We are a toy brand adding a small indoor helicopter for children from eight and for adult beginners, to be made for us by a contract toy moulder.
We need a design for a coaxial helicopter, with two rotors turning against each other on one mast, and for its hand-held remote control.

1. Volume is 200,000 sets a year. The maker moulds plastics and assembles by hand. No mould may have more than two side slides, and pieces that are joined blind must guide themselves in.
2. The craft climbs, descends, turns either way and flies forward, with one single-axis stick for each thumb. Reverse is not needed. A beginner must be able to hover without constant correction and to turn on the spot.
3. Control reaches 8 m within one room. One version must sell in every country.
4. A charge gives at least 7 minutes of hover. Recharging takes 90 minutes at most, away from any mains socket.
5. The handset runs on AA cells that the user buys (IEC R6, up to 14.5 mm across, 49.2 to 50.5 mm long).
6. The craft is at most 205 mm long and 115 mm high, with rotors of at most 150 mm, measured with every moving part at its worst position. It flies at 28 g or less.
7. The handset is at most 125 x 95 x 50 mm, sticks included.
8. The craft will hit walls, furniture and fingers and will land hard, every day. Rotor blades must give way when they strike. A blocked rotor must lose its power within 0.5 s, and a lost signal must stop the rotors.
9. The set must pass EN 71-1 and EN 62115. The handset's cells may be reached only with a tool, and the fasteners of their door must not get lost.
10. The craft's battery can be changed without soldering.

The designer's answer:

**What hover costs**

I plan for 25 g, which weighs 0.245 N. On a 131 mm disc the ideal downwash is √(0.245 / (2 × 1.2 × 0.0135)) = 2.75 m/s, so ideal power is 0.67 W. Small, slow blades need about twice that. I therefore size each rotor for 1.82 mN m at 3,950 rpm, or 1.51 W for both. At 4,300 rpm lift is (4,300 / 3,950)² = 1.19 times the weight and torque is 2.2 mN m.

A 100 mm rotor would be handier, but at the same efficiency it needs 31% more power, and seven minutes would then empty the cell chosen below. I take a hard landing as 20 times gravity.

**Staying level, turning and going forward**

A speed difference between the rotors turns the nose, and a gyro on the board holds the heading. For level flight I weigh a swashplate with two servos against a weighted flybar. The swashplate adds actuators and fine joints to a craft that crashes daily. The flybar needs no power: it rocks up to 20° and tilts the upper grip through two links by up to 14°.

A heavy nose alone would give forward flight, but the craft could then never turn on the spot. Instead, a small propeller 107 mm behind the mast lifts the tail. It runs faster with throttle above hover and rests when the steering stick is hard over.

**Two motors and one centre distance**

Each rotor has a 6 x 15 mm coreless motor and one gear stage of 7 on 59 teeth, a ratio of 8.43. Hover takes 1.82 / (0.6 × 8.43 × 0.9) = 0.40 A, or 0.44 A with the motor's own friction. A 12-tooth pinion on the same wheel would be easier to mould, but it takes 0.73 A a motor, or about 170 mAh in seven minutes. Full throttle needs 0.52 A and 0.0006 × 3,800 + 0.52 × 1.5 = 3.1 V from a 3.7 V cell. The controller's limit of 1.05 A leaves a peak of 4.6 mN m at the rotor.

Module 0.3 puts the centres 9.9 mm apart. Module 0.5 would need 16.5 mm and wheels 30 mm across. The motors stand before and behind the mast, because side by side their pockets alone would be 27.6 mm wide. Each motor's shaft passes the other motor's wheel with 0.44 mm to spare.

One nylon inner frame holds both motor pockets and the mast tower, so the gear centres depend little on how the body closes. The wheels are acetal and the pinions nylon.

**A shaft inside a tube**

The rear motor turns a 2.2 mm brass tube and the lower rotor. The front motor turns a 1.4 mm stainless shaft inside it and the upper rotor. The tube runs in two bronze bushes. The shaft runs in the upper wheel's floor, the lower hub's cap and a nylon foot bush.

The tube's ends sit on floors in wheel and hub, where moulded keys enter notches. Lift pulls these seats apart, and only friction holds them. They are 0.07 mm tight; the loosest bore on the thinnest tube still leaves 0.02 mm. Creep and damp take from that, so the hold isn't shown: pull tests after heat and damp must prove it, or the tube's ends be knurled.

**Heads that survive a strike**

Polypropylene blades swing about 90° either way on posts 9 mm from the mast. The posts are 1.7 mm long and the blade eyes 1.5 mm thick, so the screws cannot pinch them. Hubs, grip, head, links and flybar are nylon.

Each flybar bob holds a 0.25 g steel pin. At 4,300 rpm it pulls 0.00025 × 450² × 0.037 = 1.9 N, which the pocket's end wall takes. The bar stands 45° from the blades, so its bobs can dip past them.

**A tail that must not resonate**

The rotors reach 72 Hz. About 1 g of pod, guard ring, motor and propeller sits 46 mm beyond the braces. A solid 2 mm nylon boom has a stiffness there of 3 × 2,500 × 0.785 / 46³ = 0.06 N/mm and resonates near 39 Hz, which the rotors cross at every start. A 2 x 1.2 mm carbon tube (120 GPa) gives about 250 Hz with rigid braces and about 112 Hz with none. The two-bladed rotors also pulse at 144 Hz. I estimate the tail with its nylon braces near 180 Hz; a sample must confirm it, and if it is lower the braces need stiffening. Its slanted ends seat on matching floors, which set the angle of pod and socket.

The 4 x 8 mm tail motor needs 0.03 / 0.41 = 0.073 A for 30,000 rpm, plus 0.04 A of friction. That asks for 1.3 + 0.113 × 22 = 3.8 V, slightly more than the cell's nominal voltage, so it will settle a little lower.

**Body and landing gear**

Two ABS side frames with 1.1 mm walls close round the inner frame, foot bush, boom socket, board and the nylon landing gear's latches. The ears of the 0.75 mm polypropylene canopy slide over two bosses, and a 1.4 mm screw holds each.

**Energy and signal**

Hover draws about 0.95 A in all. A 120 mAh lithium polymer cell lasts 120 × 60 / 950 = 7.6 minutes, and seven minutes use 111 mAh.

Radio would reach round corners, but it needs approval market by market. Infrared covers one room, and its receiver weighs 0.15 g. The board limits total current to 1.8 A, below the cell protection's 2 A.

**The handset**

The charger must reach 4.2 V. Three AA cells fall below that at 1.3 V each, so there are four. Stacked in two layers they would push the 45 mm handset to about 59 mm; side by side they fit. Coil springs press with 3.8 N on the shortest cell and 5.5 N on the longest. The board carries both stick potentiometers, the switch, the lamps, two emitters and the charger. The charge lead lies under a hatch.

**How the pieces are made**

- Plastic pieces are injection moulded. The flybar, hatch and canopy need two slides, the others one or none. Blind joints have lead-ins.
- The mast bushes and the collar are turned. The tube is sawn, notched and chamfered at its upper end. The inner shaft is headed to form its flange, the flybar's pin is cut from wire, and both are knurled where they are pressed.
- Cell contacts are stamped, springs coiled, and the foam tape die cut. Boards are etched and reflowed.
- Motors, cell, carbon tube, sockets, switches, potentiometers, lamps, steel weights and screws are bought.

**Wiring, assembly and service**

Each main motor has its own pair of leads. Two enamelled wires run through the boom.

The drive is built first: bushes, rear motor, tube with its wheel, front motor, lower rotor, then the inner shaft. The tail is built separately and glued, except for the tailplane, which stays loose on the boom until the braces have placed it. The motor leads are soldered to the board on the bench. Drive, tail, board and landing gear go into the right frame, and the left frame closes it. Braces, cell, upper head, canopy and the canopy's two screws follow.

For service the canopy pulls off, once its two screws are undone, and the cell unplugs and peels off its foam tape. A new motor needs a soldering iron.

**Check against the brief**

1. Moulds: met, two slides at most. Guiding: met. Where the tube meets the upper bush inside the tower, the tower's bore lets it stray 1.42 - 1.1 = 0.32 mm. The bush's wall is too thin for a chamfer of more than 0.15 mm, so the tube's upper end has one of 0.2 mm, and the two together catch 0.35 mm. The handset shells' four bosses have only 0.1 mm of play a side in their sockets, and the sticks and the power slider cover the levers they are pushed onto, so each of these mouths opens by 0.3 mm a side.
2. Two single-axis sticks: met. Climb, descent, steady hover, forward flight and turning either way and on the spot: to be tested. Without the tail propeller's guard ring I estimate the centre of mass about 1 mm ahead of the mast, and the craft would drift forward as it turns. Balance takes 25 × 1 / 107 = 0.2 g at the tail, which is what the ring weighs. Some drift may remain, so this is to be confirmed by balancing a sample.
3. Range of 8 m: to be tested. One version without radio: met. Sale in every country: open until each market's toy and lithium cell rules are checked.
4. Hover: to be tested, 7.6 minutes calculated; if a sample falls short of 7, it needs a larger cell. Charging: to be tested; 120 mA needs 60 minutes plus the taper, about 70. Away from the mains: met, from the handset's AA cells.
5. AA cells: met over the whole length range; four of the widest leave 0.6 mm across the bay.
6. Craft size: met, at 185 mm long with a blade pointing forward (172 mm from nose to guard ring), 131 mm across the rotors and 102 mm high with the flybar fully tipped, against 205, 150 and 115 mm. Mass: to be tested, 25 g estimated, of which wires and the parts on the board take about 0.7 g.
7. Handset: met, 109 x 83 x 45 mm within 125 x 95 x 50 mm.
8. Folding blades: met on both main rotors, though the 86 mm flybar inside their circle and the 22 mm tail propeller do not fold. A guard ring on the propeller's pod stands 1 mm outside its tips and takes the blows from the side. From above and below a finger still reaches its stiff blades; this stays open until a grille or softer blades are drawn. The flybar's 1.5 mm nylon arms bend aside at 3 × 2,500 × 0.25 / 33³ = 0.05 N/mm; the blow of its bobs is to be tested. Power cut: to be tested; the controller is set to cut the main motors and the tail motor after 0.3 s blocked, and all motors on a lost signal. At low throttle, below 1.05 × 1.5 = 1.6 V, a blocked main motor never reaches the current limit that triggers the cut, so the controller must also read that motor's own voltage. Left on, a blocked tail motor would take 4.2² / 22 = 0.8 W from a full cell. The controller therefore keeps short pauses between that motor's pulses, even at full power, and reads the motor's own voltage in them: 0.00041 × 3,140 = 1.3 V at 30,000 rpm, and none when it is blocked. Crash life: to be tested. At 20 times gravity, 4.9 N on one strut bends it with 4.9 × 7.8 / 1.05 = 36 MPa; damp nylon yields near 40 MPa, which leaves little margin. If drop tests leave the struts bent, they must be thickened.
9. Handset door: met, by two screws whose 2.2 mm threads are kept in by its 1.8 mm holes. EN 71-1 and EN 62115: to be tested. On plain pegs the canopy would come off by hand and expose the craft's cell. With its two screws this cell too is reached only with a tool. Captive canopy screws: missed. These two can get lost once they are undone, which is the likeliest objection. Kept in by a tight hole, as on the handset's door, their thread would catch the thin, soft ear by only 0.13 mm a side. A keeper that surely holds them in the ear has to be worked out, and the model doesn't have it.
10. Battery change: met, by a keyed plug.

The gears are the other weak spot. I estimate a contact ratio of 1.2, falling to 1.05 when the nylon swells, and the pinion has only 0.39 mm under its teeth. Both need a running test in damp air.

design.py (build123d, millimetres) builds the pieces and their assembly, and ends with product, the parts list, where each made piece names the folder of its shop programs. Its other words: bodies: what moves as one, the first standing still; joins: how the copies of a body hold; joints: a tree, each at 0 in the pose drawn; stops: copies that meet at the end of a range; loops: pins that close a linkage; couples: gears, screws, belts and cables; cables: drawn only; order: each copy with the way it comes from, and how far; show: about six seconds of the product at work; beside: lies by the product; yearly: how many are made in a year; spec: the ratings, loads, sizes and flows of such a product; turn: leaves its place by turning; drives: what moves each axis; balances: it walks, flies, swims or balances; tolerances: datums, sizes and fits that matter, by piece. Part 1 of 3:

FILE: design.py
"""Toy coaxial helicopter with a flybar, and its infrared handset. The mast is the z axis, the nose points to -x."""

import functools
import math

from build123d import *


UP = (Align.CENTER, Align.CENTER, Align.MIN)
DOWN = (Align.CENTER, Align.CENTER, Align.MAX)
DRAFT = 1
PRESS = 0.05  # a moulded bore is this much under what is pressed into it
FINE_PRESS = 0.02  # likewise, in captive knobs and light push fits
SHAFT_PRESS, SHAFT_BAND = 0.05, 0.03  # likewise, on a motor's plain shaft; the bore is gauged to this much each way
TUBE_PRESS, TUBE_BAND = 0.07, 0.035  # likewise, on the plain tube, whose two seats hold the lower rotor's lift by friction
GLUE_PLAY, BOOM_PLAY = 0.1, 0.05
LEAD_IN, FINE_LEAD_IN = 0.3, 0.15  # a bore's mouth opens so far a side; the second where the wall is thin

# Tapping screws: thread, length
FRAME_SCREW = (1.4, 6)
HUB_SCREW = (1.2, 4)
FRAME_PILOT, FRAME_CLEAR = 1.1, 1.6
HUB_PILOT, HUB_CLEAR, HUB_HEAD_ROOM = 0.9, 1.35, 2.5

# Main drives: one spur stage each
MODULE, PINION_TEETH, WHEEL_TEETH, SHIFT = 0.3, 7, 59, 0.45
# In modules. The wheels' long tips keep the contact ratio at 1.2 over the bearings' play of 0.075, and at 1.05 when the frame has swollen by 0.05 too.
PINION_ADDENDUM, WHEEL_ADDENDUM, TIP_CLEARANCE = 0.9, 1.15, 0.25
BACKLASH = 0.06  # taken off the wheels' teeth
RATIO = WHEEL_TEETH / PINION_TEETH
MOTOR_X = MODULE * (PINION_TEETH + WHEEL_TEETH) / 2
WHEEL_FACE, WHEEL_WEB, WHEEL_RIM_R, WHEEL_HUB_D = 1.2, 0.8, 7.3, 3.8
WHEEL_WINDOWS, WHEEL_WINDOW_D, WHEEL_WINDOW_R = 6, 3.6, 4.8
LOWER_WHEEL_Z, UPPER_WHEEL_Z = 17, 19  # undersides of the rims
LOWER_WHEEL_HUB = (16.1, LOWER_WHEEL_Z + WHEEL_FACE)
UPPER_WHEEL_HUB, WHEEL_FLOOR = (18.8, 22.3), 0.8
PINION_L, FRONT_PINION_Z, REAR_PINION_Z = 2, 16.6, 18.75  # set by the press's stepped anvil, on which pinion and shaft's tip both come to rest
MOTOR_D, MOTOR_L, MOTOR_SHAFT, MOTOR_OUT, MOTOR_NOSE = 6, 15, 0.8, 4.5, 2.2
MOTOR_Z = 21.4  # front faces, looking down
TAIL_MOTOR_D, TAIL_MOTOR_L, TAIL_SHAFT, TAIL_OUT, TAIL_NOSE = 4, 8, 0.7, 3.6, 1.6
TAIL_MOTOR_Z = 36.8

# Mast
SHAFT_D, SHAFT_Z, SHAFT_RUN = 1.4, (11.8, 74.3), 1.5
SHAFT_FLANGE_D, SHAFT_FLANGE = 2.4, 0.5  # the lower wheel stops under it, and it lifts the upper wheel
TUBE_D, TUBE_WALL, TUBE_Z = 2.2, 0.3, (UPPER_WHEEL_HUB[0] + WHEEL_FLOOR, 51.6)  # its ends seat on floors in the upper wheel and the lower hub
NOTCH_W, NOTCH_L, KEY_W, KEY_L = 1, 1.3, 0.9, 1.1  # a notch in each end of the tube takes a key on that floor
BUSH_D, BUSH_L, BUSH_BORE, BUSH_FLANGE_D, BUSH_FLANGE = 3.2, 2, 2.25, 4.2, 0.5
FOOT_D, FOOT_FLANGE_D, FOOT_FLANGE = 2.8, 4, 0.5
COLLAR_D, COLLAR_Z, SET_SCREW = 5.4, (13.5, LOWER_WHEEL_HUB[0]), (1.6, 2)
SLEEVE_D, SLEEVE_Z, SLEEVE_PLAY = 3.4, (37.7, 44.2), 0.1  # the lower rotor has 0.5 of end float between the bushes' flanges

# Inner frame
POCKET_D, POCKET_Z, PINION_WAY = 7.8, (20.6, 30), 3.6
TOWER_D, TOWER_Z, TOWER_BORE = 4.8, (23, 36.9), 2.6
WEB, WEB_TOP = 1, 29
PEG_D, PEG_Z, PEG_SOCKET_D = 1.3, 23.6, 3.3

# Side frames
WALL, HALF_WIDTH, TAIL_HALF_WIDTH, FLOOR_Z = 1.1, 6.7, 4.2, 11.8
INSIDE = HALF_WIDTH - WALL
BOOM_Z, KNUCKLE_X, KNUCKLE_R, KNUCKLE_RING, KNUCKLE_BORE = 30.2, 23.2, 4, 4.6, 3
FRAME_REAR_X, FRAME_FRONT_X = 15.1, -14.4
TRAY_X, TRAY_Z, ARM_Z = (-34, -16.4), 18.2, 12.7
FRAME_OUTLINE = [(-15.3, FLOOR_Z), (FRAME_REAR_X, FLOOR_Z), (FRAME_REAR_X, 18.5), (24, 27.3), (KNUCKLE_X, 33.7), (20.4, 34), (15.2, 34.9), (10, 35.7), (4.8, 36.3), (-3.6, 36.5),
                 (FRAME_FRONT_X, 30.5), (FRAME_FRONT_X, TRAY_Z), (TRAY_X[0], TRAY_Z), (TRAY_X[0], ARM_Z), (-17, ARM_Z)]
GUARD_R, GUARD_TOP = 10.7, 24.7  # the swelling round the wheels
SADDLE_X, MOTOR_BAY_X = 3.4, 13.4
# Vents: x, z, length, width, angle
VENTS = [(9.3, 32.3, 6, 1.8, 0), (8.5, 29.4, 7.5, 1.8, 0), (7.7, 26.5, 10.4, 1.8, 0), (9.9, 21, 3, 1.3, 20), (-9.9, 20.5, 3, 1.3, 90)]
LOUVRES, LOUVRE_W, LOUVRE_H = VENTS[:3], 0.7, 0.35  # a lip stands over each of these
GILLS, GILL_R = [(15.8, 23.3, 3.7, 1.6, -55), (18.2, 25.5, 3, 1.6, -55), (20.4, 27.5, 2.1, 1.5, -55)], 0.4
GUARD_VENTS = [(0, 22.4, 9.5, 1.4, 0), (0, 19.4, 9.5, 1.4, 0), (-4, 15.2, 3.3, 1.2, 90), (4, 15.2, 3.3, 1.2, 90), (0, 14.8, 3.4, 1.7, 0)]
LAP_TABS = [(14.6, 35, 2), (18.4, 34.35, 2.6)]  # x, z, length
BOSS_D = 3
TOP_SCREWS = [(-4.2, 33.2), (4.2, 33.2)]
BRACE_ROOT = (13.4, 13.5)
CANOPY_SCREW_AT, CANOPY_BOSS_D, CANOPY_SEAT_Y = (0, 33.9), 2.8, 8.3

# Landing gear
SKID_D, SKID_Y, SHOE_D, SHOE_L = 1.3, 13, 1.9, 4.5
SKID_Z = SHOE_D / 2
SKID_REAR, SKID_BEND, SKID_BEND_R, SKID_TIP = 17, -26.6, 16, (-34.8, 4.2)
STRUTS = [(-14.7, -17.1), (12, 9.3)]  # x at the top and at the foot
STRUT_W, STRUT_T, BASE_T, STRUT_TOP_Y = 3.2, 1.4, 1, 5.2
LUG_X, LUG_W, LUG_T, LATCH_Z = (-10.25, 8.25), 3.3, 0.9, (14.3, 16.1)
HEEL_PAD, HEEL_RIB_W, HEEL_RIB_H = 0.4, 0.6, 0.7  # the pad and its two ribs under each latch

# Canopy rows: x, half width, belly, widest line, crown
CANOPY = [(-52.4, 0.5, 13.9, 14.3, 14.9), (-51.5, 1.8, 13.7, 14.5, 16.2), (-50.3, 2.9, 13.5, 14.8, 17.7), (-48.5, 4.2, 13.1, 15.2, 19.5), (-45.5, 5.9, 12.3, 15.9, 22.5),
          (-42, 7.8, 11.5, 16.7, 26.1), (-37, 9.8, 10.7, 17.7, 30.2), (-31.5, 11.1, 10.35, 18.5, 33.6), (-26, 11.8, 10.25, 19, 36.6), (-19.5, 12.2, 10.15, 19.2, 39.5),
          (-13, 12.4, 10.05, 19.3, 41.6), (-6, 12.5, 9.95, 19.3, 42.5), (2, 12.6, 9.85, 19.3, 43), (12, 12.75, 9.7, 19.3, 43.4)]
CANOPY_WALL, WINDOW_STEP, HOOD_STEP = 0.75, 0.4, 0.8
CANOPY_TOP_EDGE = [(-9.6, 42.2), (-7.3, 40.5), (-3.8, 38.9), (-0.3, 38), (4, 37.4), (6.9, 37.1)]
CANOPY_EAR = [(6.9, 37.1), (9.3, 34.8), (7.4, 32.3)]
CANOPY_LOW_EDGE = [(7.4, 32.3), (3.1, 30.8), (-1.2, 28.8), (-5.5, 26.1), (-8.9, 23.5), (-11.5, 20.7), (-13.3, 17.7), (-14.5, 14.4), (-15.1, 12.6)]
CANOPY_HEEL_X = -17  # the front struts stop the heel, the frames' arms the belly
BELLY_HATCH = (-25.6, 5.5, 1.5)  # x, half width, corner radius
WINDOW_EDGE = [(-50.4, 18.4), (-43.6, 19.6), (-38.4, 20.9), (-33.1, 22.7), (-27.9, 25.2), (-23.6, 28.2), (-19.3, 32.4), (-16.2, 36.1), (-14.2, 39.2), (-12.6, 42.4)]
EYELET_D, EYELET_Y = 3.4, 10.5  # the ring round each screw's hole
CREASES, CREASE_H = [(-8.3, 38.9, 4, 0.4, 20), (-8, 36.7, 8.5, 0.4, 18), (-5.2, 35, 11, 0.4, 15)], 0.12  # x, z, length, width, angle
KEEL, KEEL_T = [(-35.4, 10.9), (-33.9, 9.2), (-32.5, 9.1), (-26.4, 10.4), (-26.4, 10.7)], 1.2

# Rotor heads
PIVOT_R, POST_D, BLADE_GAP, GRIP_T, GRIP_END_R = 9, 2.8, 1.7, 1.2, 3
LOWER_Z, HUB_STEM_D, HUB_BOSS_D, HUB_BOSS_H, HUB_BLOCK = 51.45, 3.2, 5.2, 1.1, (8.8, 5)
CAP_T, CAP_L, CAP_W, CAP_NECK_D, CAP_NECK_H, CAP_RECESS = 1.5, 25.6, 6.6, 2.7, 1.4, 0.4
UPPER_Z, GRIP_BLOCK, GRIP_OPENING, DOME_D, DOME_TOP = 76.7, (10.6, 8.4), 5.6, 3.5, 5.6
TRUNNION_D, TRUNNION_R, TRUNNION_PLAY = 1.5, 4.3, 0.2
GRIP_POCKET_AT, GRIP_POCKET = (5.2, 1.5), (2.6, 1.6, 0.45)
BALL_D, BALL_NECK, BALL_R = 1.9, 1, 6.2
SOCKET_D, SOCKET_MOUTH = 1.95, 1.8  # the ball stretches the mouth by under 6%
LINK_L, LINK_T, LINK_EYE, LINK_D = 8.5, 1.2, 3.2, 0.9
FLYBAR_Z, FLYBAR_LEAD = UPPER_Z + LINK_L, 45
STEM_D, STEM_Z, CREST_W, CREST_T, CREST_TOP, CREST_WINDOW = 3, (66.8, 82.6), 5, 1.5, 90.6, (2.6, 1.3, 87.2)
PIN_D, PIN_L, PIN_RUN = 1, 8, 1.2
YOKE, YOKE_OPENING, YOKE_T, YOKE_BOSS_D = (8.2, 6.8), (6, 4.4), 1.8, 2.8
BAR_D, BAR_R, BOB_D, BOB_L = 1.5, 31.4, 4.4, 11.6
CHEEK_T, CHEEK_DROP, CHEEK_TIP_R = 0.9, 1.8, 0.8  # the web under each of the yoke's bosses
WEIGHT, WEIGHT_MOUTH = (2, 10), 1.7  # a steel pin is pressed up into each bob, between the end walls of its pocket
TAB_T, TAB_R, TAB_HOLE = 1.5, 3, 3
# Blade sections from the pivot: span, leading y and z, trailing y and z, camber, thickness
BLADE = [(0, TAB_R, 0, -TAB_R, 0, 0, TAB_T), (3.2, 3.3, 0, -3.4, 0, 0, TAB_T), (5.5, 3.8, 0.2, -7, -1.4, 0.45, 1.05), (9, 4.2, 0.5, -12, -3.4, 1, 0.8),
         (30, 4.5, -0.4, -9, -3.6, 0.8, 0.75), (55.5, 4.7, -1.6, -5.2, -3.8, 0.5, 0.7), (56.5, 4, -1.7, -4.4, -3.6, 0.4, 0.7)]

# Tail
BOOM_D, BOOM_WALL, BOOM_X, CLIP_D = 2, 0.4, (27.8, 104), 3.3
BOOM_MITRE = 30  # both ends are cut aslant, and seat on like floors that clock socket and pod
SOCKET_NICK, TAILPLANE_NICK = (31.6, 2.2), (60.4, 1.6)  # x and length of the shallow notch in the top of each
SOCKET_END_X, SOCKET_ROOT_D, SOCKET_TIP_D, SOCKET_EYE_D, SOCKET_EYE_T = 36.7, 4, 3.3, 4, 2
TAILPLANE_SLEEVE_X, TAILPLANE_T, TAILPLANE_TOP, ANHEDRAL = (53, 64.5), 0.8, 32.2, 17
TAILPLANE = [(54.2, 0), (54.2, 1.3), (60.5, 4.3), (69.6, 7), (69.8, 6.1), (64.7, 0)]
BRACE_PEG, BRACE_PEG_D, BRACE_EYE_D, BRACE_EYE_T, BRACE_TOP_Z = (61, 3), 1.2, 2.6, 1, 29.4
BRACE_HOLE, STAKE_D, STAKE_H = 1.35, 2.1, 0.6
BRACE_STEPS = [(0.02, 2), (0.25, 2), (0.26, 1.1), (0.31, 1.1), (0.32, 1.4), (0.88, 1.3), (0.89, 1.7), (1, 1.5)]  # share of the length, diameter
FIN = [(82.7, 29.6), (90.3, 35.7), (97.4, 35.7), (97.4, 34.9), (95.8, 34.8), (93.9, 31.4), (93.3, 28.9), (100, 12.1), (101.9, 11.9), (101.7, 10.7), (97.7, 11.1), (96.5, 12.2)]
FIN_T, FIN_Y, FIN_SLEEVE_X = 0.8, 1.3, (85.5, 93)
TAIL_X, POD_D, POD_Z, POD_STUB_X = 107, 5.4, (24.2, 37), 100.8
POD_BEAD, PROP_DIMPLE = (0.15, 0.5), (1.8, 0.3)  # height and width; diameter and depth
PROP_Z, PROP_HUB_D, PROP_NECK_D, PROP_PITCH, PROP_T = (37.5, 41.4), 4.2, 2.8, 28, 0.7
PROP = [(1.2, 2.6), (3, 4.4), (5.5, 5.4), (8, 4.8), (10, 3.2), (11, 1)]  # radius, chord
# The guard ring's section and its struts: radius, z
PROP_GUARD = [(12, 38.4), (12.8, 38.4), (12.7, 40.8), (12.1, 40.8)]
PROP_STRUT, PROP_STRUT_T = [(2.3, BOOM_Z), (2.8, BOOM_Z), (12.4, 38.6), (12.4, 39.2), (2.3, 33.4)], 0.8

# Electrics
BOARD_X, BOARD_Z, BOARD_T, BOARD_HALF = (-42.6, -12.1), 14.6, 1, 5.5
BOARD_TABS, BOARD_TAB_L = (-29, -19), 4
SWITCH_AT, SWITCH_PITCH, SWITCH_TRAVEL, SWITCH_LEVER = (-20.8, 2.9), 2.5, 2, 1.5
CHARGE_AT, CELL_SOCKET_AT, PLUG_PITCH = (-18.9, -3), (-41, 0), 1.25  # Molex PicoBlade sockets
CELL_SOCKET, CELL_PLUG, SOCKET_FLOOR, PLUG_PIN = (3.2, 4.25, 4.2), (2.2, 3.2, 4.4), 1.1, 0.35
EYE_AT, EYE_PITCH, EYE_SLOPE = (-22.6, -2.2), 1.27, 30
LEAD_HOLE = 0.6
LEAD_PADS = {"rear +": (-13.3, 2.2), "rear -": (-13.3, 4.2), "front +": (-13.3, -2.2), "front -": (-13.3, -4.2), "tail +": (-13.3, 0), "tail -": (-15.1, -1.2)}
CELL, CELL_REAR_X, TAPE = (20, 12, 6.5), -16.4, (16, 10, 0.5)

# Handset: x = y = 0 lies midway between the sticks, y points to the emitters, the back lies on z = 0
SHELL_WALL, SEAM_Z, FACE_Z = 1.6, 24, 38
NOSE = [(7.5, 29), (12, 25), (18, 29.5), (25, 29), (31, 26), (42.5, 21.5)]
FLANK = [NOSE[-1], (51.3, 5.5), (54.5, -12), (46.5, -35), (31, -53)]  # two arcs
HEEL = [FLANK[-1], (17, -53), (15, -45), (7, -46.5)]
PILLOW_Y, FACE_PILLOW, BACK_PILLOW = -12, (40, 22), (45, 12)  # radius of the flat and of the roll
SHIELD = [(0, -2.5), (20, 11), (11.7, 24), (7, 28.2)]
SHIELD_TOP, SHIELD_H = [(0, 1.5), (14.5, 11.3), (10, 21.5), (6, 25.5)], 3
CHEVRON = [(0, 3.2), (9.5, 10), (9.5, 14), (7, 15.3), (0, 9.2)]
SPINE = [(0, 2), (10, 4), (11, -12.5), (0, -12.5)]
LAMP_PANEL = [(11, 0.7), (23.5, 0.7), (24.5, -8.5), (11.5, -8.5)]
GRIP_PANEL = [(14, -20), (41, -20), (39.5, -36), (33, -44), (21, -52), (17.8, -52), (16, -44.5), (21, -26.5)]
GRIP_BAND = [(16.5, -21), (40.4, -21), (40, -26), (21.5, -26)]
GRIP_GROOVES = [(34, -32, 10, -3), (31, -40, 9, -10), (25.5, -46.3, 5, -30)]  # x, y, length, angle
SHOULDER_RIBS, SHOULDER_RIB = [(23.2, 23.6), (25.7, 22.4), (28.2, 21.2)], (7, 1.3, 48)  # length, width, angle
CHEEK_PAD = [(12.8, 24.6), (15.6, 26.8), (18.2, 23), (18, 20.6)]
CHEEK_FACET = [(19.7, 12.3), (18.4, 29), (12.2, 24.4)]
WING_CREASE = [(19.6, 10.1), (22.4, 10.1), (22.4, 0.5), (23.2, 0.5), (23.2, 10.9), (19.6, 10.9)]
PALM_BAND, PALM_DEPTH = [(46.5, -8), (52.3, -5), (51.6, -17), (47.6, -29.5), (41, -41), (30.5, -51), (23.5, -51), (33.6, -44.2), (40.1, -36.2), (41.6, -20.6), (45, -17.3), (46.5, -13)], 0.4
SHIELD_RIDGE = (0.42, 0.62)  # shares of the way up the shield's flanks
SHOULDER_PAD, SERRATIONS = [(30.5, 25.6), (41.3, 21.4), (35.5, 21.2)], 5
SCALLOPS, SCALLOP_R, SCALLOP_DEPTH = (0.1, 0.38, 0.66), 7, 0.6  # shares of the lower arc
HEEL_RIBS = [(-6.5, -46.5), (0, -46.5), (6.5, -46.5)]
STICK_X, WELL_D, RING_D, RING_TOP, WELL_WALL = 37.5, 20, 28, 40, 1.3
BARREL_R, STICK_SLOT, STICK_THROW = 12.2, (8.4, 14), 22
DRUM_R, DRUM_W, DRUM_FOOT, KNOB_D, KNOB_TOP = 10.6, 10, 4.6, 5.4, 18
GIMBAL, GIMBAL_PIVOT, LEVER_D, LEVER_FLAT, LEVER_TOP = (13, 13, 8), 5.5, 3, 2.2, 16
POWER_AT, POWER_SLOT, LAMPS, LED_D = (0, -6.9), (5.6, 9), [(6.4, -4.3), (18.2, -4.3)], 3
EMITTERS, EMITTER_TIP, LED_PITCH = [(-6, 19), (6, 19)], 30.3, 2.54
HATCH, HATCH_W, LOCKER, LOCKER_W, LOCKER_Z = (-45.2, -13.5), 22.6, (-41.5, -16.5), 18, SEAM_Z + SHELL_WALL
CATCH_Z, CATCH_W, CATCH_T, BARB = 28.6, 5, 1, 0.5  # the hatch's snap legs
HATCH_BROW = [(0, -13.7), (11, -13.7), (11, -19.5), (8.5, -22.5), (0, -22.5)]
HATCH_CORNER = [(5.9, -47), (6.3, -43.2), (8, -41.5), (11.6, -41.2), (11.6, -47)]
NAIL_NOTCH = (10, 2.2, 1.4)  # in the wall under the hatch's rear edge: width, reach, height
HATCH_BOSS = [(0, -23.5), (4.5, -23.5), (8.8, -31.5), (5, -40.5), (0, -41.5)]

# Inside the handset
AA_D, AA_L, AA_PITCH, AA_Z = 14.3, 50.3, 14.5, 9  # IEC R6 cells, 49.2 to 50.5 long
BAY_FRONT, BAY_W, BAY_TOP, DOOR_LAP = 19.45, 58.6, 16.4, 1.5
CONTACT_T, CONTACT_Z, CONTACT_MARGIN, CONTACT_GROOVE = 0.25, (1.8, BAY_TOP), 6.5, 0.5
PIP_D, PIP_H = 3.2, 0.6  # meets a cell's plus, or centres the spring at its minus
SPRING_WIRE, SPRING_D, SPRING_COILS, SPRING_FREE, SPRING_L = 0.5, 5.5, 4, 10, 6  # 1.3 N/mm: 3.8 N on the shortest cell, 5.5 N on the longest; it goes solid without a set
LANCE_W, LANCE_ROOT, LANCE_L, LANCE_BEND, LANCE_R, LANCE_GAP, LANCE_INSET = 1.5, 15, 7.3, 5, 0.5, 0.4, 1.9
TAG_W, TAG_TOP, TAG_HOLE = 3.4, 21.2, 1.5
CASE_SCREW, CASE_PILOT, CASE_CLEAR, CASE_HEAD_ROOM, CASE_BOSS_D = (2.2, 8), 1.7, 2.5, 4.8, 4.8
CASE_SCREWS, CASE_SEAT, CASE_SPIGOT = [(34.6, 15.3), (34.6, -32.5)], 20.5, 1.2
DOOR_SCREW, DOOR_CUP_D, DOOR_CUP_H, DOOR_SEAT = (35.2, -21.5), 7.2, 3.4, 2
CAPTIVE_SCREW, WAIST_D, WAIST_L, DOOR_HOLE = (2.2, 12), 1.5, 6.8, 1.8  # the thread is driven through the door once, and then keeps the screw in it
TONGUE_X, TONGUE_W, TONGUE_EAR, TONGUE_L, TONGUE_T = 21.5, 6, 3, 2, 1.2
DOOR_RIB = (1, 44, 3.4)  # between the cells: width, length, height
PANEL_SCREW, PANEL_Z, PANEL_T = (37.5, -12.5), 19.5, 1.6
PANEL = [(45, -16), (45, 10.5), (14, 10.5), (14, 22)]
PANEL_PADS = {"6 V": (-19, 6), "0 V": (19, 6), "charge +": (-6.2, -12.5), "charge -": (-3.8, -12.5)}
LACE_D, LACE_Y = 1.1, -9.5  # the charge lead is laced through the board beside its pads

HANDSET_AT, HANDSET_TURN, THROTTLE = (190, -5), -41, 15
LOWER_TURN, UPPER_TURN, TEETER, PROP_TURN = -12, -90, 13, -28
LOWER_FOLDS, UPPER_FOLDS = (0, -30), (0, 0)


def side_plane(y):
    """Sketches in x and z at that y; they extrude toward -y."""
    return Plane.XZ.offset(-y)


def rod(start, end, d):
    start, end = Vector(start), Vector(end)
    return Solid.make_cylinder(d / 2, (end - start).length, Plane(start, z_dir=end - start))


def along_x(x, y=0, z=0):
    return Location((x, y, z), (0, 90, 0))


def lead_in(mouth, inward, d, side=LEAD_IN):
    """The chamfer at the mouth of a bore of that diameter."""
    return Solid.make_cone(d / 2 + side, d / 2, LEAD_IN, Plane(mouth, z_dir=inward))


def slots(rows, corner=0.0):
    with BuildSketch() as sketch:
        for x, z, length, width, angle in rows:
            with Locations((x, z)):
                if corner:
                    RectangleRounded(length, width, corner, rotation=angle)
                else:
                    SlotOverall(length, width, rotation=angle)
    return sketch.sketch


def polygon(points):
    with BuildSketch() as sketch:
        with BuildLine():
            Polyline(*points, close=True)
        make_face()
    face = sketch.sketch.face()
    return face if face.normal_at().Z > 0 else -face


# ---------------------------------------------------------------- side frames


@functools.cache
def frame_outline():
    with BuildSketch() as outline:
        add(polygon(FRAME_OUTLINE))
        with Locations((KNUCKLE_X, BOOM_Z)):
            Circle(KNUCKLE_R)
    return outline.sketch


def frame_plan(inset):
    """What the left frame may fill, seen from above: the side, which narrows to the tail, and the guard round the wheels."""
    knee, end = FRAME_REAR_X + 0.2, KNUCKLE_X + KNUCKLE_R + 1
    with BuildPart() as plan:
        extrude(polygon([(-40, 0), (-40, inset - HALF_WIDTH), (knee, inset - HALF_WIDTH), (end, inset - TAIL_HALF_WIDTH), (end, 0)]), 45)
        with BuildSketch(Plane.XZ):
            Polygon((0, 0), (GUARD_R - inset, 0), (GUARD_R - inset, GUARD_TOP - inset - 0.5), (0, GUARD_TOP - inset + 0.6), align=None)
        revolve(axis=Axis.Z)
    return plan.part


@functools.cache
def frame_room():
    """The hollow of the left frame, with the gaps in its rim."""
    with BuildSketch() as hollow:
        add(frame_outline())
        offset(amount=-WALL, kind=Kind.INTERSECTION)
        add(polygon([(SADDLE_X, 33), (MOTOR_BAY_X, 33), (MOTOR_BAY_X, 39), (SADDLE_X, 39)]))  # over the rear motor
        add(polygon([(-SADDLE_X, 30), (-SADDLE_X, 39), (TRAY_X[1], 39), (TRAY_X[1], 15), (-10, 15)]))  # round the front motor
        add(polygon([(-38, TRAY_Z - WALL), (-38, 10), (-15, 10), (-15, TRAY_Z - WALL)]))  # under the board
        for x in LUG_X:
            with Locations((x, FLOOR_Z)):
                Rectangle(LUG_W + 0.4, 3)
    with BuildPart() as room:
        extrude(Plane.XZ * hollow.sketch.face(), GUARD_R + 1, dir=(0, -1, 0), taper=DRAFT)
        add(frame_plan(WALL), mode=Mode.INTERSECT)
        with BuildSketch(side_plane(-INSIDE)):
            with Locations(*[(x, BOARD_Z + BOARD_T / 2) for x in BOARD_TABS]):
                Rectangle(BOARD_TAB_L + 0.1 + 2 * LEAD_IN, BOARD_T + 0.1 + 2 * LEAD_IN)
        extrude(amount=LEAD_IN + 0.02, taper=45)  # leads the board's tabs in
    return room.part


@functools.cache
def frame_shell():
    """What both side frames share, as the left one."""
    with BuildPart() as shell:
        extrude(Plane.XZ * frame_outline().face(), GUARD_R + 1, dir=(0, -1, 0), taper=DRAFT)
        add(frame_plan(0), mode=Mode.INTERSECT)
        add(frame_room(), mode=Mode.SUBTRACT)
        with BuildSketch(side_plane(-INSIDE - 0.3)):
            with Locations((MOTOR_X, PEG_Z), (-MOTOR_X, PEG_Z)):
                Circle(PEG_SOCKET_D / 2)
        extrude(amount=POCKET_D / 2 + 0.05 - INSIDE - 0.3)  # sockets for the inner frame's pegs
        with BuildSketch(side_plane(-POCKET_D / 2)):
            with Locations((MOTOR_X, PEG_Z), (-MOTOR_X, PEG_Z)):
                Circle(PEG_D / 2 + 0.05)
        extrude(amount=INSIDE - POCKET_D / 2, mode=Mode.SUBTRACT)
        add([lead_in((x, -POCKET_D / 2 - 0.05, PEG_Z), (0, -1, 0), PEG_D + 0.1) for x in (MOTOR_X, -MOTOR_X)], mode=Mode.SUBTRACT)
        lips = slots([(x, z + (width + LOUVRE_W) / 2 + 0.1, length - 0.6, LOUVRE_W, angle) for x, z, length, width, angle in LOUVRES])
        extrude(side_plane(-HALF_WIDTH) * lips, LOUVRE_H, dir=(0, -1, 0))
        seat = Plane((CANOPY_SCREW_AT[0], 0.3 - HALF_WIDTH, CANOPY_SCREW_AT[1]), z_dir=(0, -1, 0))
        add(Solid.make_cone(CANOPY_BOSS_D / 2 + 0.4, CANOPY_BOSS_D / 2, CANOPY_SEAT_Y - HALF_WIDTH + 0.3, seat))  # takes the canopy's screw
        add(bore(CANOPY_SCREW_AT, FRAME_PILOT, -9, -5), mode=Mode.SUBTRACT)
        with BuildSketch(side_plane(-TAIL_HALF_WIDTH + 0.1)):
            with Locations((KNUCKLE_X, BOOM_Z)):
                Circle(KNUCKLE_RING / 2)
        extrude(amount=1.5)  # the ring round the rear screw
        add(frame_windows(), mode=Mode.SUBTRACT)
        add(frame_seats(), mode=Mode.SUBTRACT)
    return shell.part


def frame_seats():
    """What the two frames close round."""
    with BuildPart() as seats:
        with Locations((0, 0, TOWER_Z[1] - 3)):
            Cylinder(TOWER_D / 2, 4, align=UP)  # the tower
        with Locations((0, 0, FLOOR_Z)):
            Cylinder(FOOT_D / 2, 3)  # the foot bush
        with Locations((0, 0, FLOOR_Z + WALL)):
            Cylinder(FOOT_FLANGE_D / 2 + 0.1, 1, align=UP)
        with Locations(along_x(KNUCKLE_X + 2.2, 0, BOOM_Z)):
            Cylinder(SOCKET_ROOT_D / 2, 3, align=UP)  # the boom socket
    return seats.part


@functools.cache
def frame_windows():
    with BuildSketch() as latches:
        with Locations(*[(x, sum(LATCH_Z) / 2) for x in LUG_X]):
            Rectangle(LUG_W + 0.2, LATCH_Z[1] - LATCH_Z[0])
        with Locations((LUG_X[1], FLOOR_Z)):
            Rectangle(LUG_W + 0.2, 1.6)
        with Locations(*[(x, BOARD_Z + BOARD_T / 2) for x in BOARD_TABS]):
            Rectangle(BOARD_TAB_L + 0.1, BOARD_T + 0.1)
    with BuildPart() as windows:
        extrude(side_plane(-3) * (slots(VENTS + GUARD_VENTS) + slots(GILLS, GILL_R) + latches.sketch), 9, dir=(0, -1, 0))
        add(frame_plan(WALL + 0.05), mode=Mode.SUBTRACT)
    return windows.part


def boss(at, d, y_root, y_tip):
    """A drafted boss along y."""
    length = abs(y_tip - y_root)
    return Solid.make_cone(d / 2, d / 2 - length * math.tan(math.radians(0.6)), length, Plane((at[0], y_root, at[1]), z_dir=(0, y_tip - y_root, 0)))


def bore(at, d, y0, y1):
    return rod((at[0], y0, at[1]), (at[0], y1, at[1]), d)


BOSS_SPLIT = -4.8  # where the right frame's long bosses meet the left frame's short ones
KNUCKLE, KNUCKLE_SEAT = (KNUCKLE_X, BOOM_Z), -SOCKET_EYE_T / 2 - WALL


def corner_notch():
    """In the left frame's rim, for the right frame's boss at the braces' root."""
    with BuildPart() as notch:
        with BuildSketch(Plane.XZ):
            with Locations((BRACE_ROOT[0] + 0.3, BRACE_ROOT[1] - 0.3)):
                Rectangle(BOSS_D + 0.9, BOSS_D + 0.9)
        extrude(amount=-BOSS_SPLIT, taper=DRAFT)
    return notch.part


def make_left_frame():
    with BuildPart() as frame:
        add(frame_shell())
        add(corner_notch(), mode=Mode.SUBTRACT)
        for at, d in (*((at, BOSS_D + 0.5) for at in TOP_SCREWS), (BRACE_ROOT, BOSS_D + 0.2)):
            add(boss(at, d, -INSIDE - 0.3, BOSS_SPLIT))
            add(bore(at, FRAME_CLEAR, -7, 0), mode=Mode.SUBTRACT)
        add(boss(KNUCKLE, KNUCKLE_RING - 0.1, -TAIL_HALF_WIDTH - 0.2, -SOCKET_EYE_T / 2))
        add(boss(KNUCKLE, KNUCKLE_BORE, -7, KNUCKLE_SEAT), mode=Mode.SUBTRACT)
        add(bore(KNUCKLE, FRAME_CLEAR, -7, 0), mode=Mode.SUBTRACT)
    return frame.part


def make_right_frame():
    with BuildPart() as frame:
        add(frame_shell().mirror(Plane.XZ))
        for at, end in (*((at, 0.5) for at in TOP_SCREWS), (BRACE_ROOT, -0.9)):
            add(boss(at, BOSS_D - 0.1, INSIDE + 0.3, BOSS_SPLIT))
            add(bore(at, FRAME_PILOT, -7, end), mode=Mode.SUBTRACT)
        add(bore(BRACE_ROOT, FRAME_PILOT, 0.2, 7), mode=Mode.SUBTRACT)
        add(boss(KNUCKLE, BOSS_D + 0.2, TAIL_HALF_WIDTH + 0.2, SOCKET_EYE_T / 2))
        add(bore(KNUCKLE, FRAME_PILOT, 0, 7), mode=Mode.SUBTRACT)
        add(bore(KNUCKLE, KNUCKLE_BORE, TAIL_HALF_WIDTH + 0.5, 7), mode=Mode.SUBTRACT)
        for x, z, length in LAP_TABS:  # they lap over the left frame's rim
            with Locations(Location((x, 0.6, z + 0.4), (0, 9.5, 0))):
                Box(length, 3.6, 0.7)
                with Locations((0, 0.6, -0.4)):
                    Box(length, 2.4, 0.5)
    return frame.part


# ---------------------------------------------------------------- drive


def make_inner_frame():
    """Motor pockets and mast tower."""
    lean = math.tan(math.radians(0.6))
    with BuildPart() as frame:
        for x, r, (low, high) in ((0, TOWER_D / 2 + 0.12, TOWER_Z), (MOTOR_X, POCKET_D / 2, POCKET_Z), (-MOTOR_X, POCKET_D / 2, POCKET_Z)):
            with BuildSketch(Plane.XZ):
                Polygon((x, low), (x + r - (PEG_Z - low) * lean, low), (x + r, PEG_Z), (x + r - (high - PEG_Z) * lean, high), (x, high), align=None)
            revolve(axis=Axis((x, 0, 0), (0, 0, 1)))
        with BuildSketch(Plane.XY.offset(TOWER_Z[0] + 0.2)):
            Rectangle(2 * MOTOR_X, WEB + 0.15)
        extrude(amount=WEB_TOP - TOWER_Z[0], taper=0.6)
        with Locations((0, 0, PEG_Z)):
            Box(2 * MOTOR_X, TOWER_D - 0.6, WEB)
        for x in (MOTOR_X, -MOTOR_X):
            add(bore((x, PEG_Z), PEG_D, 0.2 - INSIDE, INSIDE - 0.2))
        pegs = frame.edges().filter_by(GeomType.CIRCLE).group_by(Axis.Y)
        chamfer(pegs[0] + pegs[-1], 0.25)
        with Locations((MOTOR_X, 0, MOTOR_Z), (-MOTOR_X, 0, MOTOR_Z)):
            Cylinder((MOTOR_D - PRESS) / 2, 3, align=UP, mode=Mode.SUBTRACT)
            with Locations((0, 0, 3)):
                Cone((MOTOR_D - PRESS) / 2, MOTOR_D / 2 + 0.05, POCKET_Z[1] - MOTOR_Z - 3, align=UP, mode=Mode.SUBTRACT)
            Cylinder(PINION_WAY / 2, 4, mode=Mode.SUBTRACT)
        with Locations((0, 0, TOWER_Z[0])):
            Cylinder((BUSH_D - PRESS) / 2, BUSH_L + 0.2, align=UP, mode=Mode.SUBTRACT)
            Cone(TOWER_BORE / 2, TOWER_BORE / 2 + 0.14, TOWER_Z[1] - TOWER_Z[0], align=UP, mode=Mode.SUBTRACT)
        with Locations((0, 0, TOWER_Z[1])):
            Cylinder((BUSH_D - PRESS) / 2, BUSH_L + 0.2, align=DOWN, mode=Mode.SUBTRACT)
        add([lead_in((0, 0, z), (0, 0, way), BUSH_D - PRESS, FINE_LEAD_IN) for z, way in zip(TOWER_Z, (1, -1))], mode=Mode.SUBTRACT)
    return frame.part


PINION_TIP = MODULE * (PINION_TEETH / 2 + SHIFT + PINION_ADDENDUM)
WHEEL_TIP = MODULE * (WHEEL_TEETH / 2 - SHIFT + WHEEL_ADDENDUM)
PINION_ROOT, WHEEL_ROOT = (MOTOR_X - tip - MODULE * TIP_CLEARANCE for tip in (WHEEL_TIP, PINION_TIP))


def teeth(count, shift, root, tip, thinning=0.0):
    """An involute spur outline, pressure angle 20 degrees, with a tooth on +x; inside the base circle the flanks are radial."""
    angle = math.radians(20)
    pitch = MODULE * count / 2
    base = pitch * math.cos(angle)
    involute = lambda r: math.tan(a := math.acos(min(1, base / r))) - a
    half = lambda r: (MODULE * (math.pi / 2 + 2 * shift * math.tan(angle)) - thinning) / (2 * pitch) + involute(pitch) - involute(r)
    at = lambda r, a: (r * math.cos(a), r * math.sin(a))
    foot, step = max(root, base), 2 * math.pi / count
    flank = (foot, (foot + tip) / 2, tip)
    with BuildSketch() as outline:
        with BuildLine():
            for a in (k * step for k in range(count)):
                for side in (1, -1):
                    ThreePointArc(*[at(r, a + side * half(r)) for r in flank])
                    if root < foot:
                        Line(*[at(r, a + side * half(r)) for r in (root, foot)])
                Line(at(tip, a - half(tip)), at(tip, a + half(tip)))
                Line(at(root, a + half(root)), at(root, a + step - half(root)))
        make_face()
    return outline.sketch


@functools.cache
def wheel_disc():
    with BuildPart() as disc:
        extrude(teeth(WHEEL_TEETH, -SHIFT, WHEEL_ROOT, WHEEL_TIP, BACKLASH), WHEEL_FACE)
        with Locations((0, 0, WHEEL_WEB)):
            Cylinder(WHEEL_RIM_R, 1, align=UP, mode=Mode.SUBTRACT)
        with PolarLocations(WHEEL_WINDOW_R, WHEEL_WINDOWS):
            Hole(WHEEL_WINDOW_D / 2)
    return disc.part


def wheel(hub, rim_z):
    with BuildPart() as gear:
        add(wheel_disc())
        with Locations((0, 0, hub[0] - rim_z)):
            Cylinder(WHEEL_HUB_D / 2, hub[1] - hub[0], align=UP)
    return gear.part


def tube_seat(depth, side):
    """The room for the tube's end: its floor lies on z = 0, with the key on +x, and it opens upward."""
    with BuildPart() as seat:
        Cylinder((TUBE_D - TUBE_PRESS) / 2, depth, align=UP)
        with BuildSketch(Plane.YZ.offset(TUBE_D / 2 - TUBE_WALL)):
            SlotOverall(2 * KEY_L, KEY_W, rotation=90)
        extrude(amount=1, mode=Mode.SUBTRACT)
        add(lead_in((0, 0, depth), (0, 0, -1), TUBE_D - TUBE_PRESS, side))
    return seat.part


def make_upper_wheel():
    """Keyed on the tube; the floor of its hub is a bearing for the inner shaft."""
    with BuildPart() as gear:
        add(wheel(UPPER_WHEEL_HUB, UPPER_WHEEL_Z))
        add(Pos(0, 0, TUBE_Z[0] - UPPER_WHEEL_Z) * tube_seat(UPPER_WHEEL_HUB[1] - TUBE_Z[0], LEAD_IN), mode=Mode.SUBTRACT)
        Hole(SHAFT_RUN / 2)
        add(lead_in((0, 0, UPPER_WHEEL_HUB[0] - UPPER_WHEEL_Z), (0, 0, 1), SHAFT_RUN, 0.1), mode=Mode.SUBTRACT)
    return gear.part


def make_lower_wheel():
    with BuildPart() as gear:
        add(wheel(LOWER_WHEEL_HUB, LOWER_WHEEL_Z))
        Hole((SHAFT_D - PRESS) / 2)
        add(lead_in((0, 0, WHEEL_FACE), (0, 0, -1), SHAFT_D - PRESS), mode=Mode.SUBTRACT)
    return gear.part


def make_pinion():
    """The motor's shaft enters at z = 0."""
    with BuildPart() as pinion:
        extrude(teeth(PINION_TEETH, SHIFT, PINION_ROOT, PINION_TIP), PINION_L)
        Hole((MOTOR_SHAFT - SHAFT_PRESS) / 2)
        add(lead_in((0, 0, 0), (0, 0, 1), MOTOR_SHAFT - SHAFT_PRESS, FINE_LEAD_IN), mode=Mode.SUBTRACT)
    return pinion.part


def make_inner_shaft():
    """Hard-drawn wire with an upset flange; knurled under the lower wheel and the head."""
    with BuildPart() as shaft:
        Cylinder(SHAFT_D / 2, SHAFT_Z[1] - SHAFT_Z[0], align=UP)
        chamfer(shaft.edges().filter_by(GeomType.CIRCLE), 0.2)
        with Locations((0, 0, LOWER_WHEEL_HUB[1] - SHAFT_Z[0])):
            Cylinder(SHAFT_FLANGE_D / 2, SHAFT_FLANGE, align=UP)
    return shaft.part


TUBE_L = TUBE_Z[1] - TUBE_Z[0]


def make_outer_shaft():
    """Hard-drawn tube, whole where it is bent; the inner shaft runs in the plastic floors at its ends, clear of its bore."""
    with BuildPart() as tube:
        Cylinder(TUBE_D / 2, TUBE_L, align=UP)
        chamfer(tube.edges().group_by(Axis.Z)[-1], 0.2)  # finds the upper bush
        Hole(TUBE_D / 2 - TUBE_WALL)
        with BuildSketch(Plane.YZ):
            with Locations((0, 0), (0, TUBE_L)):
                SlotOverall(2 * NOTCH_L, NOTCH_W, rotation=90)
        extrude(amount=TUBE_D, mode=Mode.SUBTRACT)
    return tube.part


def make_mast_bush():
    """Its seat is knurled; the flange's shoulder lies on z = 0."""
    with BuildPart() as bush:
        Cylinder(BUSH_D / 2, BUSH_L, align=DOWN)
        chamfer(bush.edges().group_by(Axis.Z)[0], FINE_LEAD_IN)
        Cylinder(BUSH_FLANGE_D / 2, BUSH_FLANGE, align=UP)
        Hole(BUSH_BORE / 2)
        add(lead_in((0, 0, BUSH_FLANGE), (0, 0, -1), BUSH_BORE), mode=Mode.SUBTRACT)
        add(lead_in((0, 0, -BUSH_L), (0, 0, 1), BUSH_BORE, FINE_LEAD_IN), mode=Mode.SUBTRACT)
    return bush.part


def make_foot_bush():
    with BuildPart() as bush:
        Cylinder(FOOT_D / 2, WALL, align=DOWN)
        Cylinder(FOOT_FLANGE_D / 2, FOOT_FLANGE, align=UP)
        Hole(SHAFT_RUN / 2)
        chamfer(bush.edges().group_by(Axis.Z)[-1].sort_by(SortBy.RADIUS)[0], LEAD_IN)
    return bush.part


def make_collar():
    with BuildPart() as collar:
        Cylinder(COLLAR_D / 2, COLLAR_Z[1] - COLLAR_Z[0])
        chamfer(collar.edges().group_by(Axis.Z)[-1], FINE_LEAD_IN)
        Hole(SHAFT_RUN / 2)
        with Locations(along_x(0)):
            Cylinder(SET_SCREW[0] / 2, 2 * COLLAR_D, mode=Mode.SUBTRACT)  # tapped right through
    return collar.part


def make_mast_sleeve():
    """A spacer, captive on the tube between the top bush and the lower hub."""
    with BuildPart() as sleeve:
        Cone(SLEEVE_D / 2 + 0.05, SLEEVE_D / 2 - 0.02, SLEEVE_Z[1] - SLEEVE_Z[0], align=UP)
        Hole((TUBE_D + SLEEVE_PLAY) / 2)
        add(lead_in((0, 0, 0), (0, 0, 1), TUBE_D + SLEEVE_PLAY, FINE_LEAD_IN), mode=Mode.SUBTRACT)
    return sleeve.part


# ---------------------------------------------------------------- rotors


def blade_section(row, reach=0.0):
    """A cambered section; with reach, all that lies under its mean line, out to that distance."""
    x, lead_y, lead_z, trail_y, trail_z, camber, thick = row
    lead, trail = Vector(x, lead_y, lead_z), Vector(x, trail_y, trail_z)
    crown = lead + (trail - lead) * 0.4 + Vector(0, 0, 2 * camber)
    half = Vector(0, 0, thick / 2)
    if reach:
        corners = [trail, trail - Vector(0, reach, 0), Vector(x, trail_y - reach, -reach), Vector(x, lead_y + reach, -reach), lead + Vector(0, reach, 0), lead]
        return Wire([Edge.make_bezier(lead, crown, trail), *(Edge.make_line(a, b) for a, b in zip(corners, corners[1:]))])
    return Wire([Edge.make_bezier(lead + half, crown + half, trail + half), Edge.make_line(trail + half, trail - half),
                 Edge.make_bezier(trail - half, crown - half, lead - half), Edge.make_line(lead - half, lead + half)])


@functools.cache
def make_lower_blade():
    """Turns anticlockwise seen from above; the pivot is the z axis."""
    with BuildPart() as blade:
        loft([Face(blade_section(row)) for row in BLADE], ruled=True)
        with BuildSketch(Plane.XY.offset(-TAB_T / 2)):
            Circle(TAB_R)
            split(bisect_by=Plane.YZ, keep=Keep.BOTTOM)
        extrude(amount=TAB_T)
        Hole(TAB_HOLE / 2)
    return blade.part


def make_upper_blade():
    with BuildPart() as blade:
        add(make_lower_blade().mirror(Plane.XZ))
    return blade.part


PIVOTS = [(PIVOT_R, 0), (-PIVOT_R, 0)]
JAW = BLADE_GAP / 2  # the blades lie between z = -JAW and z = JAW of their grip


def make_lower_hub():
    under = -JAW - GRIP_T
    with BuildPart() as hub:
        with BuildSketch(Plane.XY.offset(under)):
            SlotCenterToCenter(2 * PIVOT_R, 2 * GRIP_END_R)
        extrude(amount=GRIP_T)
        with Locations((0, 0, under)):
            with Locations(*PIVOTS):
                Cone(HUB_BOSS_D / 2 - 0.1, HUB_BOSS_D / 2, HUB_BOSS_H, align=DOWN)
            Cone(HUB_STEM_D / 2, GRIP_END_R - 0.1, 0.4, align=DOWN)
            Cone(HUB_STEM_D / 2 - 0.03, HUB_STEM_D / 2 + 0.03, LOWER_Z + under - SLEEVE_Z[1], align=DOWN)
        with BuildSketch():
            RectangleRounded(*HUB_BLOCK, 0.6)
            with Locations(*PIVOTS):
                Circle(POST_D / 2)
        extrude(amount=JAW, both=True)
        with BuildSketch(Plane.XY.offset(JAW)):
            with Locations((HUB_BLOCK[0] / 2 - 1.4, 0), (1.4 - HUB_BLOCK[0] / 2, 0)):
                RectangleRounded(1.2, HUB_BLOCK[1] - 1.8, 0.3)  # cored out
        extrude(amount=-BLADE_GAP, mode=Mode.SUBTRACT)
        add(Pos(0, 0, TUBE_Z[1] - LOWER_Z) * Rot(180, 0, 0) * tube_seat(TUBE_Z[1] - SLEEVE_Z[1], FINE_LEAD_IN), mode=Mode.SUBTRACT)
        Hole(SHAFT_RUN / 2 + 0.04)
        with Locations(*PIVOTS):
            Hole(HUB_PILOT / 2)
    return hub.part


CAP_SEAT = JAW + CAP_T - 0.9  # under the screws' heads


def make_hub_cap():
    """Closes the lower grip and is the inner shaft's upper bearing."""
    with BuildPart() as cap:
        with BuildSketch(Plane.XY.offset(JAW)):
            SlotOverall(CAP_L, CAP_W)
        extrude(amount=CAP_T, taper=10)
        with BuildSketch(Plane.XY.offset(JAW + CAP_T)):
            SlotOverall(CAP_L - 2.2, CAP_W - 2.2)
        extrude(amount=-CAP_RECESS, mode=Mode.SUBTRACT)
        with Locations((0, 0, JAW)):
            Cylinder(CAP_NECK_D / 2, CAP_T + CAP_NECK_H, align=UP)
        Hole(SHAFT_RUN / 2)
        add(lead_in((0, 0, JAW), (0, 0, 1), SHAFT_RUN), mode=Mode.SUBTRACT)
        with Locations(*[(x, y, CAP_SEAT) for x, y in PIVOTS]):
            Cylinder(HUB_HEAD_ROOM / 2, 2, align=UP, mode=Mode.SUBTRACT)
            Hole(HUB_CLEAR / 2)
    return cap.part


def grip_plan():
    x, y = GRIP_BLOCK[0] / 2, GRIP_BLOCK[1] / 2
    with BuildSketch() as plan:
        SlotCenterToCenter(2 * PIVOT_R, 2 * GRIP_END_R)
        Polygon((PIVOT_R, -GRIP_END_R), (PIVOT_R, GRIP_END_R), (x - 2, y), (2 - x, y), (-PIVOT_R, GRIP_END_R), (-PIVOT_R, -GRIP_END_R), (2 - x, -y), (x - 2, -y), align=None)
    return plan.sketch


def ball_stud(root):
    """A ball on its neck, along +x."""
    with BuildPart() as stud:
        with Locations(along_x(root)):
            Cylinder(BALL_NECK / 2, BALL_R - root, align=UP)
        with Locations(along_x(BALL_R)):
            Sphere(BALL_D / 2)
    return stud.part


def make_upper_grip():
    """Rocks about x on the head's trunnions."""
    with BuildPart() as grip:
        extrude(Plane.XY.offset(JAW) * grip_plan(), GRIP_T)
        with BuildSketch():
            RectangleRounded(*GRIP_BLOCK, 3)
            with Locations(*PIVOTS):
                Circle(POST_D / 2)
        extrude(amount=JAW, both=True)
        with Locations(*[(x, y, JAW + GRIP_T) for x, y in PIVOTS]):
            Cone(DOME_D / 2, DOME_D / 2 - 0.05, DOME_TOP - JAW - GRIP_T, align=UP)
        fillet(grip.edges().group_by(Axis.Z)[-1], 1.2)
        with PolarLocations(0, 2, 90):
            add(ball_stud(GRIP_BLOCK[1] / 2 - 0.3))
        Hole(GRIP_OPENING / 2)
        with BuildSketch(Plane.XY.offset(JAW + GRIP_T)):
            with GridLocations(2 * GRIP_POCKET_AT[0], 2 * GRIP_POCKET_AT[1], 2, 2):
                RectangleRounded(*GRIP_POCKET[:2], 0.3)
        extrude(amount=-GRIP_POCKET[2], mode=Mode.SUBTRACT)
        with BuildSketch(Plane.YZ):
            Circle(JAW)
            Rectangle(BLADE_GAP, JAW + 1, align=(Align.CENTER, Align.MAX))
        extrude(amount=TRUNNION_R + TRUNNION_PLAY / 2, both=True, mode=Mode.SUBTRACT)
        with Locations(*[(x, y, -JAW) for x, y in PIVOTS]):
            Cylinder(HUB_PILOT / 2, 5, align=UP, mode=Mode.SUBTRACT)
    return grip.part


def make_grip_plate():
    """The upper grip's lower half: it shuts the trunnions and the blades in."""
    with BuildPart() as plate:
        extrude(Plane.XY.offset(-JAW - GRIP_T + 0.3) * grip_plan(), GRIP_T - 0.3)
        Hole(GRIP_OPENING / 2)
        with Locations(*PIVOTS):
            Hole(HUB_CLEAR / 2)
    return plate.part

def make_rotor_head():
    """The flybar's pin lies along y at z = 0."""
    low, high, top, neck = STEM_Z[0] - FLYBAR_Z, STEM_Z[1] - FLYBAR_Z, CREST_TOP - FLYBAR_Z, STEM_D / 2
    with BuildPart() as head:
        with Locations((0, 0, low)):
            Cylinder(STEM_D / 2, high - low, align=UP)
        chamfer(head.edges().filter_by(GeomType.CIRCLE), 0.3)
        with BuildSketch(Plane.XZ) as crest:
            Polygon((0.4 - neck, high - 0.5), (neck - 0.4, high - 0.5), (CREST_W / 2, -0.9), (CREST_W / 2, top - 2.6), (0, top + 0.7), (-CREST_W / 2, top - 2.6), (-CREST_W / 2, -0.9), align=None)
            fillet(crest.vertices().sort_by(Axis.Y)[-1], 1.1)
            with Locations((0, CREST_WINDOW[2] - FLYBAR_Z)):
                RectangleRounded(*CREST_WINDOW[:2], 0.3, mode=Mode.SUBTRACT)
            Circle((PIN_D - PRESS) / 2, mode=Mode.SUBTRACT)
        extrude(amount=CREST_T / 2, both=True)
        add(lead_in((0, CREST_T / 2, 0), (0, -1, 0), PIN_D - PRESS), mode=Mode.SUBTRACT)
        with BuildSketch(Plane.XY.offset(-LINK_L).rotated((0, 0, FLYBAR_LEAD))):
            SlotOverall(2 * TRUNNION_R, TRUNNION_D)
            Rectangle(10, 2, align=(Align.CENTER, Align.MIN), mode=Mode.INTERSECT)
        revolve(axis=Axis((0, 0, -LINK_L), (math.cos(math.radians(FLYBAR_LEAD)), math.sin(math.radians(FLYBAR_LEAD)), 0)))
        with Locations((0, 0, low)):
            Cylinder((SHAFT_D - PRESS) / 2, SHAFT_Z[1] - STEM_Z[0], align=UP, mode=Mode.SUBTRACT)
        add(lead_in((0, 0, low), (0, 0, 1), SHAFT_D - PRESS, FINE_LEAD_IN), mode=Mode.SUBTRACT)
    return head.part


def make_flybar_pin():
    """Knurled in the middle, where the head holds it."""
    return dowel(PIN_D, PIN_L)


WEIGHT_PLACES = [Rot(0, 0, turn) * along_x(BAR_R + (BOB_L - WEIGHT[1]) / 2) for turn in (0, 180)]


def make_flybar():
    """The bar lies along x and rocks about y. The end walls of the bobs' pockets place the weights and take their pull."""
    with BuildPart() as bob:
        with Locations(along_x(BAR_R)):
            Cone(BOB_D / 2, BOB_D / 2 - 0.1, BOB_L, align=UP)
        fillet(bob.edges().group_by(Axis.X)[-1], 0.4)
        with BuildSketch(Plane.YZ.offset(BAR_R + BOB_L / 2)):
            Circle((WEIGHT[0] - FINE_PRESS) / 2)
            lip = WEIGHT_MOUTH / 2
            add(polygon([(-lip, 0), (lip, 0), (lip, -0.9), (lip + LEAD_IN, -BOB_D / 2), (-lip - LEAD_IN, -BOB_D / 2), (-lip, -0.9)]))
        extrude(amount=WEIGHT[1] / 2 + 0.02, both=True, mode=Mode.SUBTRACT)
    with BuildPart() as bar:
        with BuildSketch():
            RectangleRounded(*YOKE, 2)
            RectangleRounded(*YOKE_OPENING, 0.8, mode=Mode.SUBTRACT)
        extrude(amount=YOKE_T / 2, both=True)
        for way in (1, -1):
            add(rod((0, way * (CREST_T / 2 + 0.1), 0), (0, way * PIN_L / 2, 0), YOKE_BOSS_D))
            add(rod((way * (YOKE_OPENING[0] / 2 + 0.3), 0, 0), (way * BAR_R, 0, 0), BAR_D))
            with BuildSketch(side_plane(way * (YOKE[1] - CHEEK_T) / 2)) as cheek:
                reach = YOKE[0] / 2 - 2
                add(polygon([(-reach, 0), (reach, 0), (reach, -YOKE_T / 2), (0, -CHEEK_DROP - 1.4 * CHEEK_TIP_R), (-reach, -YOKE_T / 2)]))
                fillet(cheek.vertices().sort_by(Axis.Y)[0], CHEEK_TIP_R)
            extrude(amount=CHEEK_T / 2, both=True)
        with PolarLocations(0, 2):
            add(bob.part)
        with PolarLocations(0, 2, FLYBAR_LEAD + 90):
            add(ball_stud(3.9))
        add(rod((0, -PIN_L, 0), (0, PIN_L, 0), PIN_RUN), mode=Mode.SUBTRACT)
        add([lead_in((0, way * PIN_L / 2, 0), (0, -way, 0), PIN_RUN) for way in (1, -1)], mode=Mode.SUBTRACT)
    return bar.part


def make_link():
    """The sockets lie at the origin and at x = LINK_L."""
    ends = [(0, 0), (LINK_L, 0)]
    with BuildPart() as link:
        with Locations(*ends):
            Cylinder(LINK_EYE / 2, LINK_T)
        fillet(link.edges().filter_by(GeomType.CIRCLE), 0.3)
        add(rod(*ends, LINK_D))
        with Locations(*ends):
            Sphere(SOCKET_D / 2, mode=Mode.SUBTRACT)
            Hole(SOCKET_MOUTH / 2)
        chamfer([edge for level in (0, -1) for edge in link.edges().group_by(Axis.Z)[level].group_by(SortBy.RADIUS)[0]], FINE_LEAD_IN)
    return link.part


# ---------------------------------------------------------------- canopy


def between(rows, x):
    """The row at x, on curves through the given rows that never overshoot them."""
    rates = [[(v - u) / (b[0] - a[0]) for u, v in zip(a, b)] for a, b in zip(rows, rows[1:])]
    slopes = [rates[0], *([2 * p * q / (p + q) if p * q > 0 else 0 for p, q in zip(a, b)] for a, b in zip(rates, rates[1:])), rates[-1]]
    k = max(0, min(len(rows) - 2, sum(r[0] <= x for r in rows) - 1))
    h = rows[k + 1][0] - rows[k][0]
    t = (x - rows[k][0]) / h
    return [(1 + 2 * t) * (1 - t) ** 2 * a + t * (1 - t) ** 2 * h * p + t * t * (3 - 2 * t) * b + t * t * (t - 1) * h * q for a, b, p, q in zip(rows[k], rows[k + 1], slopes[k], slopes[k + 1])]


def canopy_section(x, half, belly, widest, crown):
    """Four curves that meet in a slight ridge on top and below, and in a chine at each side that fades behind the nose."""
    chine = 0.14 * max(0.0, min(1.0, (-20 - x) / 25))
    edges = []
    for side in (1, -1):
        for end, full, flat in ((crown, 0.56, 0.52), (belly, 0.78, 0.74)):
            rise = end - widest
            edges.append(Edge.make_bezier((x, side * half, widest), (x, side * half * (1 - chine), widest + rise * full), (x, side * half * flat, end - math.copysign(0.05 * half * flat, rise)), (x, 0, end)))
    return Face(Wire(edges))


@functools.cache
def canopy_body(inset, hood, start, end):
    """The canopy's form, so far under its skin; the crown sinks by hood more toward the window's rear edge."""
    sections = []
    for k in range(24):
        x = start + (end - start) * (k / 23) ** 1.7
        row, ahead = between(CANOPY, x), between(CANOPY, x + 0.2)
        _, half, belly, widest, crown = row
        under = [inset * math.hypot(1, (b - a) / 0.2) for a, b in zip(row, ahead)]
        sink = hood * max(0.0, min(1.0, (x + 34) / 22)) ** 2 * (3 - 2 * max(0.0, min(1.0, (x + 34) / 22)))
        sections.append(canopy_section(x, half - under[1], belly + under[2], widest, crown - under[4] - sink))
    return Solid.make_loft([s.outer_wire() for s in sections])


def window_recess(inset, start):
    """The moulded step round the window, on a surface so far under the skin."""
    edge = [(x + inset, z - inset) for x, z in WINDOW_EDGE]
    edge[0] = (max(edge[0][0], start + 0.3), edge[0][1])
    with BuildSketch() as glazing:
        with BuildLine():
            Spline(*edge)
            Polyline(edge[-1], (edge[-1][0], 45), (edge[0][0], 45), edge[0])
        make_face()
    with BuildPart() as recess:
        extrude(Plane.XZ * glazing.sketch, 20, both=True)
        add(canopy_body(inset + WINDOW_STEP, HOOD_STEP - WINDOW_STEP, start, 13), mode=Mode.SUBTRACT)
    return recess.part


@functools.cache
def canopy_room():
    """The inside, which widens all the way to the rear."""
    with BuildPart() as room:
        add(canopy_body(CANOPY_WALL, 0, -50, 14))
        add(window_recess(CANOPY_WALL, -49), mode=Mode.SUBTRACT)
    return room.part
